I'd like us to add a three-jaw gear puller to the range, for small garages and farm workshops that take gears, pulleys and bearings off shafts. These people buy on price, so it has to be a cheap tool, and I expect about 10,000 a year. The parts they pull run from 40 to 120 mm across, and the back face can sit up to 80 mm in from the end of the shaft. The part should come off in one go, without stopping to add packing pieces.

It needs to pull 20 kN, and a quarter more than that mustn't bend anything, because people lean on spanners. One mechanic should reach the 20 kN with an ordinary 250 mm spanner and no more than 200 N on its end, and the load has to stay on when he lets go. Reckon on 10,000 hard pulls in its life. The shafts have 60 degree centre holes to DIN 332 form A, sizes A2 to A4. They get used again, so nothing should spin in them. The jaws should stay where he sets them, since he only has two hands. Keep it under 1.8 kg. It'll live in an oily drawer, and whatever wears at the shaft end should be replaceable at the bench with hand tools.

We're a small hand-tool works. There's money for press tools but for only one new set of forging dies, and there's nobody to hand-fit parts at assembly.

# The design

**What 20 kN asks of the tool**

A quarter over 20 kN is 25 kN, and I size everything for that. Each of three jaws then carries 8.33 kN. The force runs from the shaft up the screw, out through the yoke, down the jaws and into the back of the part. The same parts must also survive 10,000 pulls, so notches and welds matter as much as plain sections.

**Swinging jaws, hung close in**

Jaws that slide along arms would hang about 65 mm from the axis for a 120 mm part. At the face of a 30 mm hub that bends each arm with 8.33 kN x 50 mm = 417 N m. Jaws that swing on a pivot 30 mm from the axis need only 8.33 x 15 = 125 N m, so they swing.

The jaw's head reaches 11 mm inward from the pivot, which leaves 4 mm to the hub. Its rounded upper corner meets the hub at 28 degrees of outward swing, with the toe tips on a circle of about 180 mm.

**Three arms from one strip part**

A forged yoke would take the only set of dies, and would still need three slots milled. A flat plate lying across the tool is cheap but weak: 8 mm thick and 40 mm wide, it would see 125 N m / 427 mm3 = 290 MPa. Strip standing on edge does much better. Two cheeks 4 mm thick and 35 mm tall carry the same moment at 125 N m / 1,633 mm3 = 77 MPa.

So the yoke is three equal plates of S355. Each has a curved saddle that fits the hub and two wings, and neighbouring plates make the two cheeks of an arm. A progressive die pierces, cuts and forms them. That asks for one thickness, a 6 mm inside bend radius, and bolt holes clear of the bends.

The hub is S355 bar, welded to the saddles above and below. The joint averages 8.33 kN / (16 mm x 8.9 mm of throat) = 59 MPa per plate. The upper weld also takes prying, so it gets the deeper bevel, 4 mm against 3 mm. The M14 thread is tapped after welding, so heat can't pull it out of shape.

**A jaw that is a bent tie**

The jaw has to bow outward round the part, so the pull bends it. A jaw cut from 9 mm plate and 20 mm deep would see about 435 MPa at its inner edge, and its toe would be only 9 mm wide. The forging dies go here instead. The forged jaw has a 9 mm web with a flange along the inner edge, where the tension is. That edge then sees about 320 MPa: 8.33 kN x 26 mm over roughly 770 mm3, plus 38 MPa of direct pull.

The flange widens from 12 mm to a 20 mm toe. The toe is 3.5 mm thick at its tip, to slip behind the part, and the web backs it up. The throat of the hook has a 5.5 mm radius and sees an estimated 600 MPa with the load 5 mm from the tip. The steel is 42CrMo4, hardened to about 44 HRC and chrome plated. Steel this hard must be baked after plating, or hydrogen can crack it. Forging asks for 7 degrees of draft and round corners. The eye faces and the gripping edge are milled afterwards.

**Jaws that stay where they are put**

If the nut clamped the jaw directly, its stiffness would depend on who tightened the nut. Instead the bolt clamps a sleeve against one cheek, and the jaw turns on the sleeve. The sleeve is 15.2 mm long, the other cheek 4 mm and the eye 10 mm, which leaves 1.2 mm. A disc spring 1.6 mm high when free sits in that gap and presses with about 500 N. Two rubbing faces at about 7 mm radius and a friction of 0.15 hold 1.05 N m. The jaw's own weight gives 0.3 kg x 9.81 x 0.07 m = 0.2 N m.

Tolerances, the chrome and the bolt's squeeze move the gap between about 0.9 and 1.45 mm. The spring is flat at 0.7 mm, so it never locks or comes loose, and nobody has to fit anything.

**One hand on the spanner**

M14 x 1.5 at a friction of 0.12 needs 1.15 N m per kN, against 1.21 for the coarse M14 x 2. The lead angle is 2.1 degrees. Even well greased the friction angle is about 5 degrees, so the load stays on.

The screw is 42CrMo4 at about 34 HRC, cold headed with a 15 mm hexagon and thread rolled. Its 11.5 mm nose passes down through the hub's thread.

**A point that stands still**

A cone cut on the screw would spin in the shaft's centre hole. So a separate hardened point sits in a greased bore in the nose and runs on a hardened thrust disc. It is one plain 60 degree cone, which bears 1.8 mm wide in an A3.15 hole. A cone stepped between the small holes and the large would bear there on a rim only 0.15 mm wide at first.

At 25 kN the ground faces drag with 0.12 x 25 kN x 3.0 mm = 9.0 N m. The disc's conical back grips the bore's floor with about 11.7 N m, so the disc turns with the screw. An A2 hole grips the point with 0.12 x 25 kN x 1.63 mm / sin 30 = 9.8 N m, so the point stands still. A snap ring holds it in, and pliers pull it out. Point and disc are 100Cr6.

**Bought parts and assembly**

The M8 x 30 bolts, nuts, washers, disc springs and snap ring are bought.

1. The plates are welded round the hub in a jig, with spacers in the slots and pins through the bolt holes.
2. The hub is tapped, one hole in each arm is drilled out for its sleeve, and the yoke is blackened.
3. Each jaw goes into its slot, and the disc spring follows edge first from above.
4. The sleeve goes in behind a taper drift, then the bolt from the other side, the washer and the nut, at 20 N m.
5. The point, ring and pasted disc snap into the screw, which runs into the hub from above.

**Check against the brief**

- **Parts to 120 mm:** met for rims up to about 70 mm wide. The tips open to about 180 mm, but a rim 80 mm wide meets the jaw's inner edge and leaves about 1 mm of toe behind it, so the jaw must bow further out.
- **Parts down to 40 mm:** the tips close far enough, but the grip is not met. The toe then pulls inside the pivot and only friction holds it. With 4 mm behind a 40 mm bearing it needs 14/139 = 0.10, which a greasy ring may not give, and the jaws then spring off under load. A clamp band, seated on the jaws' backs, must hold them in up to the 31 kN at which the clutch described below slips, so against 10.3 kN x 14/139 = 1.04 kN each at the toes, and more the higher it sits, to be tested on greasy rings.
- **80 mm in, in one go:** met. With the hub's thread fully engaged, the point starts 99 mm above the toes on a 120 mm part, and it can run past them.
- **20 kN, and a quarter more without bending:** to be proof-loaded. The closest estimate is about 1,000 MPa, against a yield of 1,250, in a toe loaded only on its last millimetre. Small parts tend to load it so, because the jaw then leans inward and its tip touches first.
- **Spanner force:** to be tested. 20 kN needs 30 N m, or 120 N, but a clutch that may slip at 30 N m leaves no room for more friction than I assumed. If there is more, the clutch must slip higher, with toes, welds and band made to suit.
- **Load stays on:** met. The thread's lead of 2.1 degrees is under its 5 degrees of friction.
- **10,000 pulls:** to be tested. The hook's throat, the upper welds and the swivel decide it. The swivel carries 25 kN / 51 mm2 = 490 MPa, far above normal for greased steel, and relies on hard faces and fresh paste.
- **Nothing spins in the centre hole:** to be tested. At equal friction the point stands still from A2 up, narrowly in A2, but an oily hole and a dry swivel would let it spin. The faces on which point and disc rub together then need a low-friction coating. The point will also bed into a soft shaft at full pull, most of all in the small holes. In A3.15 it presses with 20 kN / 27.5 mm2 = 730 MPa, but in A2 any cone presses with 20 kN / 11 mm2 = 1,800 MPa, and in A2.5 with 20 kN / 17 mm2 = 1,180 MPa: will the buyer accept marked holes, or a lower pull?
- **Jaws stay put:** met by calculation. Even at the widest gap the spring holds about 0.5 N m, against 0.2 from the jaw's weight.
- **Mass:** 1.6 kg as drawn: jaws 0.9, plates 0.3, screw 0.2, hub 0.1, the rest 0.1. The band, the clutch and the changes to the jaws are still to be weighed, and have 0.2 kg between them.
- **Wearing pieces replaceable:** met. The point pulls out and the disc taps out.
- **Oily drawer:** met. All pieces are steel, and at a friction of 0.1 the loosest jaw still holds 0.3 N m against 0.2.
- **One set of forging dies, no hand fitting:** met. Only the jaw needs them, and the disc spring takes up the tolerances.
- **Price:** not costed, and the clutch will raise it. It must be costed at 10,000 a year before release.

One weakness has to go: nothing limits the torque. The tool is rated at 40 N m, and on a well greased screw that already makes 37 kN. I expect the ends of the upper welds to yield there. The toe would reach 1,000 x 37/25 = 1,480 MPa, and could snap and fly. The spanner must drive through a bought clutch, fixed to the screw, that slips between 30 and 33 N m and takes hold again to back the screw off, with toes and welds proof-loaded to the 31 kN that 33 N m makes on a greased screw. There the toe would reach 1,000 x 31/25 = 1,240 MPa, all but its yield, so it must be thickened first. On a dry screw it slips short of 20 kN, so the thread must be kept greased.

The model that follows has no band or clutch yet, and its jaws have neither the thicker toe nor the wider bow. I won't release it without all four.

design.py (build123d, millimetres) builds the pieces and their assembly, and ends with product, the parts list, where each made piece names the folder of its shop programs. Its other words: bodies: what moves as one, the first standing still; joins: how the copies of a body hold; joints: a tree, each at 0 in the pose drawn; holds_by: the pair that keeps a setting, or hand, or load; flexible: thin and springy; stops: copies that meet at the end of a range; order: each copy with the way it comes from, and how far; show: about six seconds of the product at work; stands: false if it is held, hung or bolted down; comes_out: pulls right out; yearly: how many are made in a year; spec: the ratings, loads, sizes and flows of such a product; tolerances: datums, sizes and fits that matter, by piece.

FILE: design.py
"""Three-jaw gear puller, 12 cm."""
import math

from build123d import *


# Layout
PIVOT_R = 30  # screw axis to each jaw pivot
PIVOT_Z = 153
ARMS = (210, 330, 90)  # left, right, rear
SWINGS = (1, -5, 0)
SHUT = ((-17.1, "Jaw-2"), (-17.6, "Centre point-1"), (-17.6, "Centre point-1"))  # how far each swings in with the rest as drawn, and what it meets
PULL, TORQUE = 25000, 40  # rating, N and N m

# Forcing screw, from the underside of its head
THREAD_D, PITCH = 14, 1.5  # ISO 261 M14 x 1.5
HEX_AF, HEX_H = 15, 15  # for a 15 mm spanner or socket
HEX_TURN = 14
CROWN_D, CROWN_ANGLE = 14, 30
NECK_D, NECK_L = 12.2, 4
THREAD_L = 142
NOSE_D, NOSE_L, NOSE_CHAMFER = 11.5, 18, 0.3
SCREW_L = NECK_L + THREAD_L + NOSE_L
SCREW_OUT = 18.5  # head above the hub
SEAT_D, SEAT_L = 9, 10  # greased bore for the centre point, up to the face of the thrust disc
SEAT_DEPTH, DRILL_ANGLE = 15.5, 118  # the bore ends in the drill's cone
RAMP = 30  # of the bore's mouth and recess, so that the point snaps in by hand and pulls out with pliers
SEAT_MOUTH_D, RECESS_D, RECESS_W = 10.4, 9.8, 1
RING_AT, RING_WIRE, RING_GAP = 6, 0.8, 3  # round wire snap ring, 9.9 across when free

# Centre point, from the end face of the screw: it stands still in the shaft while the screw turns on it
POINT_D, POINT_OUT = 7.8, 1.5  # the cone starts here, which keeps the nose 0.9 off the shaft's face in A4
STEM_D = SEAT_D - 0.2  # widens inside the nose
TIP_D, CONE_ANGLE = 0.4, 60  # one plain cone seats in DIN 332 centre holes from A2 to A4
CONE_H = (POINT_D - TIP_D) / 2 / math.tan(math.radians(CONE_ANGLE / 2))
GROOVE_D, GROOVE_W = 7.2, 1.5  # takes the whole ring on its way in
POINT_CHAMFER = 0.1  # round both ground thrust faces

# Thrust disc, from the end face of the screw: the point runs on it, hard on hard, in MoS2 paste
BACK_D = 4  # its back is a cone from here outward, which grips the bore's floor so that it turns with the screw
POCKET_D, POCKET_H = 2, 1  # holds the paste
FEED_W, FEED_H = 0.6, 0.5  # cross groove that wipes the paste over the point's face

# Pivots: an ISO 4017 M8 bolt, at 20 N m, clamps a sleeve between one cheek and the washer, and the jaw turns on the sleeve
BOLT_D, BOLT_L, BOLT_CHAMFER, BOLT_HOLE = 8, 30, 0.6, 8.4
BOLT_AF, BOLT_CROWN_D, BOLT_HEAD_H, NUT_H = 13, 12.8, 5.3, 6.8
WASHER_D, WASHER_T = 16, 1.6  # ISO 7089
SLEEVE_D, SLEEVE_L, SLEEVE_CHAMFER = 12, 15.2, 0.2  # goes in through the cheek on the nut's side, and ends under the washer
SLEEVE_HOLE = SLEEVE_D + 0.2  # in that cheek and in the jaw's eye
DISC_D, DISC_BORE, DISC_T, DISC_FREE = 25, 12.2, 0.7, 1.6  # DIN 2093 C disc spring beside the eye; its 500 N keep a jaw set
SLEEVE_TOL, PLATE_TOL, EYE_TOL = 0.05, 0.15, 0.05  # plus or minus; sleeve less cheek and eye leaves the disc 0.9 to 1.45, never flat or free

# Yoke
YOKE_H = 35
HUB_D, HUB_H, MOUTH = 30, 30, 0.5  # flush above; it ends short of the plates below, which leaves a corner to weld in
TOP_BEVEL, WELD_BEVEL = 4, 3  # take the welds above and below
PLATE_T, BEND_R, CORNER_R = 4, 6, 2
ARM_R = 54  # screw axis to the arc that ends each wing
WING_ANGLE = 30  # each wing from the plate's x axis
SLOT = SLEEVE_L - PLATE_T  # welded to this within 0.2; the nut can close it only until the washer seats on the sleeve
CHEEK = SLOT / 2 + PLATE_T
WRAP = 90 - WING_ANGLE - math.degrees(math.asin((CHEEK + BEND_R) / (HUB_D / 2 + PLATE_T + BEND_R)))  # half the saddle

# Jaw, lying flat about its pivot: x outward, y up
DRAFT = 7
WEB_T, WEB_ROUND = 9, 2
EYE_D, EYE_T, EYE_STOCK = 18, 10, 1  # faced boss between a cheek and the disc spring
HEAD_IN, HEAD_UP, LUG_R = 11, 15, 5  # head, whose upper corner stops on the hub
FLANGE_TOP, FLANGE_W, FLANGE_ROUND, ROOT_R, INNER_R = -33, 12, 1.5, 2, 200
TOE_X, TOE_Y, TOE_W, TOE_T, TOE_R, TOE_STOCK = -5, -140, 20, 3.5, 7, 1.5
LAND_TOP, THROAT, THROAT_R = (8.2, FLANGE_TOP), (13.4, TOE_Y), 5.5  # the flash line is dressed to a land that widens to the toe
# Outlines, clockwise: corner, its radius, and the radius of the side that follows (0: straight)
WEB = [((-HEAD_IN, HEAD_UP), LUG_R, 0), ((7, HEAD_UP), 12, 178), ((27, TOE_Y - 6), 16, 18), ((TOE_X + 1, TOE_Y), 3, 0),
       ((17, TOE_Y), 0, -175), ((4.5, -24), 30, 0), ((-HEAD_IN, -7), 12, 0)]
FLANGE = [((8.5, FLANGE_TOP), 3.5, 0), ((16.5, FLANGE_TOP), 3.5, 200), ((19, TOE_Y - 9), 10, 0), ((TOE_X, TOE_Y - TOE_T), 0, 0),
          ((TOE_X, TOE_Y + TOE_STOCK), 0, 0), ((13, TOE_Y + TOE_STOCK), 5, -INNER_R)]
GRIP = [(LAND_TOP, 0, INNER_R), (THROAT, THROAT_R, 0), ((2 * TOE_X, TOE_Y), 0, 0)]

UP = (Align.CENTER, Align.CENTER, Align.MIN)
DOWN = (Align.CENTER, Align.CENTER, Align.MAX)


def outline(rows):
    """A face bounded by lines and arcs, with rounded corners."""
    with BuildSketch() as face:
        with BuildLine():
            for (start, _, bow), (end, _, _) in zip(rows, rows[1:] + rows[:1]):
                RadiusArc(start, end, bow) if bow else Line(start, end)
        make_face()
        for corner, radius, _ in rows:
            if radius:
                fillet(face.vertices().sort_by_distance(corner)[0], radius)
    return face.sketch


def drafted(rows, height):
    """An outline raised from the parting plane, with forging draft."""
    with BuildPart() as body:
        extrude(outline(rows), height, dir=(0, 0, 1))
        draft(body.faces().sort_by(Axis.Z)[1:-1], Plane.XY, DRAFT)
    return body.part


def jaw_forging():
    """The jaw as it leaves the dies, with stock on the eye and the toe."""
    flare = Plane((0, TOE_Y, TOE_W / 2), z_dir=(0, (TOE_W - FLANGE_W) / 2, FLANGE_TOP - TOE_Y))
    with BuildPart() as flange:
        add(drafted(FLANGE, TOE_W / 2 + 1))
        split(bisect_by=flare, keep=Keep.BOTTOM)
        fillet(flange.faces().sort_by(Axis.Z)[-1].edges().sort_by(Axis.X)[0], TOE_R)
        fillet(flange.faces().sort_by(Axis.Z)[-1].edges().sort_by(Axis.Y)[-1], FLANGE_ROUND)
    with BuildPart() as forging:
        add(drafted(WEB, WEB_T / 2))
        fillet(forging.edges().group_by(Axis.Z)[-1], WEB_ROUND)
        add(flange.part)
        fillet(forging.edges(Select.NEW).group_by(Axis.Z)[-1], ROOT_R)
        boss = (EYE_T - WEB_T) / 2 + EYE_STOCK
        with Locations((0, 0, WEB_T / 2)):
            Cone(EYE_D / 2, EYE_D / 2 - boss, boss, align=UP)
        mirror(about=Plane.XY)
    return forging.part


def make_jaw():
    with BuildPart() as jaw:
        add(jaw_forging())
        extrude(outline(GRIP), TOE_W, both=True, mode=Mode.SUBTRACT)
        with Locations(Plane.XY.offset(EYE_T / 2), Plane.YX.offset(EYE_T / 2)):
            Cylinder(EYE_D, 2 * EYE_STOCK, align=UP, mode=Mode.SUBTRACT)
        Hole(SLEEVE_HOLE / 2)
    return jaw.part


def make_yoke_plate():
    with BuildPart() as plate:
        with BuildSketch():  # half the saddle and one wing
            with BuildLine():
                saddle = JernArc((0, (HUB_D + PLATE_T) / 2), (1, 0), (HUB_D + PLATE_T) / 2, -WRAP)
                bend = JernArc(saddle @ 1, saddle % 1, BEND_R + PLATE_T / 2, WRAP + WING_ANGLE)
                PolarLine(bend @ 1, ARM_R, WING_ANGLE)
            trace(line_width=PLATE_T)
        extrude(amount=YOKE_H / 2, both=True)
        with BuildSketch(Plane.XZ.rotated((0, 0, WING_ANGLE))) as side:
            Circle(ARM_R)
            Rectangle(3 * ARM_R, YOKE_H, mode=Mode.INTERSECT)
            fillet(side.vertices().filter_by(lambda v: abs(v.Y) > 1), CORNER_R)
            with Locations((PIVOT_R, 0)):
                Circle(BOLT_HOLE / 2, mode=Mode.SUBTRACT)
        extrude(amount=-HUB_D, mode=Mode.INTERSECT)
        mirror(about=Plane.YZ)
        with BuildSketch(Plane.XZ.rotated((0, 0, -WING_ANGLE))):  # the wing on the nut's side
            with Locations((-PIVOT_R, 0)):
                Circle(SLEEVE_HOLE / 2)
        extrude(amount=-CHEEK, mode=Mode.SUBTRACT)
    return plate.part


def make_hub():
    with BuildPart() as hub:
        Cylinder(HUB_D / 2, HUB_H)
        Hole(THREAD_D / 2)
        chamfer(hub.edges().filter_by(GeomType.CIRCLE).group_by(SortBy.RADIUS)[0], MOUTH)
        lower, upper = hub.edges().filter_by(GeomType.CIRCLE).group_by(SortBy.RADIUS)[-1].sort_by(Axis.Z)
        chamfer(upper, TOP_BEVEL)
        chamfer(lower, WELD_BEVEL)
    return hub.part


def hexagon(across_flats, height, crown_d, both=False):
    """A hexagon standing on z = 0, its corners chamfered at the top or at both ends."""
    r, corner = crown_d / 2, across_flats / math.sqrt(3) + 0.1
    drop = (corner - r) * math.tan(math.radians(CROWN_ANGLE))
    with BuildPart() as body:
        with BuildSketch():
            RegularPolygon(across_flats / 2, 6, major_radius=False)
        extrude(amount=height)
        with BuildSketch(Plane.XZ):
            Polygon((0, 0), (r, 0), (corner, drop if both else 0), (corner, height - drop), (r, height), (0, height), align=None)
        revolve(axis=Axis.Z, mode=Mode.INTERSECT)
    return body.part


def seat_profile():
    """The wall of the bore for the centre point, as radius and depth, from its mouth past the ring's recess."""
    bore, mouth, recess, slope = SEAT_D / 2, SEAT_MOUTH_D / 2, RECESS_D / 2, math.tan(math.radians(RAMP))
    near, far = RING_AT - RECESS_W / 2, RING_AT + RECESS_W / 2
    return [(mouth, 0), (bore, (mouth - bore) / slope), (bore, near - (recess - bore) / slope), (recess, near), (recess, far), (bore, far + recess - bore)]


def seat_floor(d):
    """Radius and depth of the bore's conical floor where it is d across."""
    return d / 2, SEAT_DEPTH - d / 2 / math.tan(math.radians(DRILL_ANGLE / 2))


def make_forcing_screw():
    neck, crest, nose = NECK_D / 2, THREAD_D / 2, NOSE_D / 2
    with BuildPart() as screw:
        with BuildSketch(Plane.XZ):
            Polygon((0, 0), (0, -SCREW_L), (nose - NOSE_CHAMFER, -SCREW_L), (nose, NOSE_CHAMFER - SCREW_L), (nose, NOSE_L - SCREW_L),
                    (crest, NOSE_L - SCREW_L + crest - nose), (crest, -NECK_L - crest + neck), (neck, -NECK_L), (neck, 0), align=None)
        revolve(axis=Axis.Z)
        add(hexagon(HEX_AF, HEX_H, CROWN_D))
        with BuildSketch(Plane.XZ.shift_origin((0, 0, -SCREW_L))):
            Polygon((0, 0), *seat_profile(), seat_floor(SEAT_D), seat_floor(0), align=None)
        revolve(axis=Axis.Z, mode=Mode.SUBTRACT)
    return screw.part


def make_centre_point():
    with BuildPart() as point:
        with BuildSketch(Plane.XZ):
            Polygon((0, SEAT_L), (0, -POINT_OUT - CONE_H), (TIP_D / 2, -POINT_OUT - CONE_H), (POINT_D / 2, -POINT_OUT),
                    (POINT_D / 2, 0), (STEM_D / 2, (STEM_D - POINT_D) / 2), (STEM_D / 2, SEAT_L), align=None)
            with Locations((STEM_D / 2, RING_AT)):
                Rectangle(STEM_D - GROOVE_D, GROOVE_W, mode=Mode.SUBTRACT)
        revolve(axis=Axis.Z)
        chamfer(point.edges().sort_by(Axis.Z)[-1], POINT_CHAMFER)
    return point.part


def make_thrust_disc():
    with BuildPart() as disc:
        with BuildSketch(Plane.XZ):
            Polygon((0, SEAT_L), (STEM_D / 2, SEAT_L), seat_floor(STEM_D), seat_floor(BACK_D), (0, seat_floor(BACK_D)[1]), align=None)
        revolve(axis=Axis.Z)
        chamfer(disc.edges().sort_by(Axis.Z)[0], POINT_CHAMFER)
        with Locations((0, 0, SEAT_L)):
            Cylinder(POCKET_D / 2, POCKET_H, align=UP, mode=Mode.SUBTRACT)
            Box(SEAT_D, FEED_W, FEED_H, align=UP, mode=Mode.SUBTRACT)
    return disc.part


def make_snap_ring():
    gap = math.degrees(2 * math.asin(RING_GAP / SEAT_D))
    with BuildPart() as ring:
        Torus((RECESS_D - RING_WIRE) / 2, RING_WIRE / 2, major_angle=360 - gap)
    return ring.part


def make_pivot_bolt():
    with BuildPart() as bolt:
        Cylinder(BOLT_D / 2, BOLT_L, align=DOWN)
        chamfer(bolt.edges().sort_by(Axis.Z)[0], BOLT_CHAMFER)
        add(hexagon(BOLT_AF, BOLT_HEAD_H, BOLT_CROWN_D))
    return bolt.part


def make_nut():
    with BuildPart() as nut:
        add(hexagon(BOLT_AF, NUT_H, BOLT_CROWN_D, both=True))
        Hole(BOLT_D / 2)
    return nut.part


def make_washer():
    with BuildPart() as washer:
        Cylinder(WASHER_D / 2, WASHER_T, align=UP)
        Hole(BOLT_HOLE / 2)
    return washer.part


def make_sleeve():
    with BuildPart() as sleeve:
        Cylinder(SLEEVE_D / 2, SLEEVE_L, align=UP)
        chamfer(sleeve.edges().filter_by(GeomType.CIRCLE), SLEEVE_CHAMFER)
        Hole(BOLT_HOLE / 2)
    return sleeve.part


def make_disc_spring():
    """Drawn at its free height; seated on the cheek, it stands 0.4 into the eye, which is its preload."""
    with BuildPart() as disc:
        with BuildSketch(Plane.XZ):
            Polygon((DISC_BORE / 2, 0), (DISC_D / 2, DISC_FREE - DISC_T), (DISC_D / 2, DISC_FREE), (DISC_BORE / 2, DISC_T), align=None)
        revolve(axis=Axis.Z)
    return disc.part


YOKE = Pos(0, 0, PIVOT_Z)
SCREW = YOKE * Pos(0, 0, YOKE_H / 2 + SCREW_OUT) * Rot(0, 0, HEX_TURN)
PIVOTS = [YOKE * Rot(0, 0, arm) * Pos(PIVOT_R, 0, 0) * Rot(90, 0, 0) for arm in ARMS]
JAWS = [pivot * Pos(0, 0, (EYE_T - SLOT) / 2) * Rot(0, 0, swing) for pivot, swing in zip(PIVOTS, SWINGS)]

if __name__ == "__main__":
    plate, jaw, sleeve, disc = make_yoke_plate(), make_jaw(), make_sleeve(), make_disc_spring()
    bolt, washer, nut = make_pivot_bolt(), make_washer(), make_nut()
    assembly = Compound(children=[
        YOKE * Pos(0, 0, (YOKE_H - HUB_H) / 2) * make_hub(),  # Hub-1
        *[YOKE * Rot(0, 0, arm - WING_ANGLE) * plate for arm in ARMS],  # Yoke plate
        *[place * jaw for place in JAWS],  # Jaw
        *[pivot * Pos(0, 0, -SLOT / 2) * sleeve for pivot in PIVOTS],  # Sleeve
        *[pivot * Pos(0, 0, SLOT / 2 - DISC_FREE) * disc for pivot in PIVOTS],  # Disc spring
        *[pivot * Pos(0, 0, -CHEEK) * Rot(180, 0, 30) * bolt for pivot in PIVOTS],  # Pivot bolt
        *[pivot * Pos(0, 0, CHEEK) * washer for pivot in PIVOTS],  # Washer
        *[pivot * Pos(0, 0, CHEEK + WASHER_T) * Rot(0, 0, 30) * nut for pivot in PIVOTS],  # Nut
        SCREW * make_forcing_screw(),  # Forcing screw-1
        SCREW * Pos(0, 0, -SCREW_L) * make_centre_point(),  # Centre point-1
        SCREW * Pos(0, 0, -SCREW_L) * make_thrust_disc(),  # Thrust disc-1
        SCREW * Pos(0, 0, RING_AT - SCREW_L) * make_snap_ring(),  # Snap ring-1
    ])

# Travel: the screw down to its head and up until it leaves the hub, the jaws out until their lugs meet the hub
DEG_PER_MM = 360 / PITCH
SCREW_DOWN, SCREW_UP = -SCREW_OUT * DEG_PER_MM, (NECK_L + THREAD_L - SCREW_OUT) * DEG_PER_MM
LUG_X, LUG_Y = HEAD_IN - LUG_R, HEAD_UP - LUG_R
OPEN = math.degrees(math.asin((PIVOT_R - HUB_D / 2 - LUG_R) / math.hypot(LUG_X, LUG_Y)) - math.atan2(LUG_X, LUG_Y))
NAMES = ("left jaw", "right jaw", "rear jaw")
HINGES = list(zip((1, 2, 3), NAMES, map(Plane, PIVOTS), SWINGS, SHUT))
BLACK = "blackened steel"
STRIP_FACES = [list(Vector(PIVOT_R + BOLT_HOLE, y).rotate(Axis.Z, WING_ANGLE)) for y in (SLOT / 2, CHEEK)]  # gauged on one wing, for both cheeks

product = {
    "name": "Three-jaw gear puller",
    "yearly": 10000,
    "pieces": {
        "Hub": {"folder": "hub", "material": "structural steel S355", "finish": BLACK,
                "threads": [{"male": False, "d": THREAD_D, "pitch": PITCH, "from": [0, 0, -HUB_H / 2], "to": [0, 0, HUB_H / 2]}]},
        "Yoke plate": {"folder": "yoke_plate", "material": "structural steel S355", "finish": BLACK},  # narrow cold-forming strip S355MC, bought to PLATE_TOL
        "Jaw": {"folder": "jaw", "material": "alloy steel 42CrMo4", "finish": "chrome"},
        "Forcing screw": {"folder": "forcing_screw", "material": "alloy steel 42CrMo4", "finish": BLACK,
                          "threads": [{"male": True, "d": THREAD_D, "pitch": PITCH, "from": [0, 0, -NECK_L], "to": [0, 0, NOSE_L - SCREW_L]}]},
        "Centre point": {"folder": "centre_point", "material": "bearing steel 100Cr6", "finish": BLACK},
        "Thrust disc": {"folder": "thrust_disc", "material": "bearing steel 100Cr6", "finish": BLACK},
        "Snap ring": {"bought": "round wire snap ring as for piston pins, in a bore 9, wire 0.8", "material": "spring steel", "finish": "steel, oiled",
                      "grams": 0.1, "flexible": True},
        "Sleeve": {"folder": "sleeve", "material": "alloy steel 42CrMo4", "finish": BLACK},  # bar as sold, about 30 HRC
        "Disc spring": {"bought": f"disc spring {DISC_D} x {DISC_BORE} x {DISC_T}, {DISC_FREE} high when free, DIN 2093 series C",
                        "material": "spring steel", "finish": BLACK, "grams": 2, "flexible": True},
        "Pivot bolt": {"bought": "ISO4017 M8x30", "finish": BLACK},  # class 10.9
        "Washer": {"bought": "ISO7089 M8", "finish": "zinc steel"},
        "Nut": {"bought": "ISO4032 M8", "finish": BLACK},
    },
    "bodies": {"yoke": ["Hub-1"], "screw": ["Forcing screw-1", "Thrust disc-1", "Snap ring-1"], "point": ["Centre point-1"],
               **{name: [f"Jaw-{n}"] for n, name, *_ in HINGES}},
    # A jig with spacers in the slots and pins through the bolt holes holds the plates. Each saddle lies on the hub for 11 and is MAG welded for 16:
    # below, the bevel is filled and capped by a fillet of leg 4 (throat 4.9); above, it is filled flush from its root (throat 4). The beads are left out
    "joins": [*[[f"Yoke plate-{n}", "Hub-1", "weld"] for n, *_ in HINGES],
              ["Snap ring-1", "Forcing screw-1", "snap"]],
    "joints": [
        {"name": "screw", "type": "screw", "on": "yoke", "moves": "screw", "at": [0, 0, PIVOT_Z], "axis": [0, 0, 1], "pitch": PITCH,
         "range": [SCREW_DOWN, SCREW_UP], "comes_out": True},
        {"name": "point", "type": "hinge", "on": "screw", "moves": "point", "at": [0, 0, SCREW.position.Z - SCREW_L], "axis": [0, 0, 1]},
        *[{"name": name, "type": "hinge", "on": "yoke", "moves": name, "at": list(pivot.origin), "axis": list(pivot.z_dir),
           "range": [shut - swing, OPEN - swing], "holds_by": [f"Disc spring-{n}", f"Jaw-{n}"]} for n, name, pivot, swing, (shut, _) in HINGES],
    ],
    "stops": [{"joint": "screw", "at": SCREW_DOWN, "between": ["Forcing screw-1", "Hub-1"]},
              *[{"joint": name, "at": at - swing, "between": [f"Jaw-{n}", meets]}
                for n, name, _, swing, shut in HINGES for at, meets in (shut, (OPEN, "Hub-1"))]],
    "order": [
        {"put": ["Hub-1"]},
        *[{"put": [f"Yoke plate-{n}"], "from": list(Vector(0, 1).rotate(Axis.Z, arm - WING_ANGLE)), "travel": 40} for n, arm in enumerate(ARMS, 1)],
        *[step for n, _, pivot, *_ in HINGES for step in (
            {"put": [f"Jaw-{n}"], "from": list(pivot.x_dir), "travel": 60},
            {"put": [f"Disc spring-{n}"], "from": [0, 0, 1], "travel": YOKE_H},  # edge first: its cone rides up on the eye and wedges the jaw in the slot
            {"put": [f"Sleeve-{n}"], "from": list(pivot.z_dir), "travel": SLEEVE_L + 2},  # behind a taper drift, which lines up disc and eye
            {"put": [f"Pivot bolt-{n}"], "from": list(-pivot.z_dir), "travel": BOLT_L + 2},
            {"put": [f"Washer-{n}"], "from": list(pivot.z_dir), "travel": 14},
            {"put": [f"Nut-{n}"], "from": list(pivot.z_dir), "travel": 12})],
        {"group": "spindle", "steps": [{"put": ["Centre point-1"]}, {"put": ["Snap ring-1"], "from": [0, 0, 1], "travel": 6},
                                       {"put": ["Thrust disc-1"], "from": [0, 0, 1], "travel": 6},  # the paste sticks it to the point
                                       {"put": ["Forcing screw-1"], "from": [0, 0, 1], "travel": SEAT_DEPTH + 2}]},
        {"put": ["@spindle"], "from": [0, 0, 1], "travel": SCREW_L},
    ],
    "show": [
        {"move": {"screw": 50 * DEG_PER_MM}, "seconds": 1.5},
        {"move": {name: 26 - swing for name, swing in zip(NAMES, SWINGS)}, "seconds": 1},
        {"move": {name: 4 - swing for name, swing in zip(NAMES, SWINGS)}, "seconds": 1},
        {"move": {"screw": -15 * DEG_PER_MM}, "seconds": 3, "steady": True},
    ],
    "stands": False,
    "tolerances": {"Jaw": {"datums": [[SLEEVE_HOLE / 2 + 1, 0, -EYE_T / 2]], "features": [{"at": [SLEEVE_HOLE / 2 + 1, 0, EYE_T / 2], "place": EYE_TOL}]},
                   "Sleeve": {"datums": [[BOLT_HOLE / 2 + 1, 0, 0]], "features": [{"at": [BOLT_HOLE / 2 + 1, 0, SLEEVE_L], "place": SLEEVE_TOL}]},
                   "Yoke plate": {"datums": [STRIP_FACES[0]], "features": [{"at": STRIP_FACES[1], "place": PLATE_TOL}]}},

    "spec": {"grams": 1600,
             "loads": [{"joint": "screw", "newton_metres": TORQUE},
                       {"on": "Centre point-1", "newtons": PULL, "way": [0, 0, 1]},
                       *[{"on": f"Jaw-{n}", "newtons": PULL / 3, "way": [0, 0, -1], "at": list((place * Pos(0, TOE_Y)).position)}
                         for n, place in enumerate(JAWS, 1)]]},
}
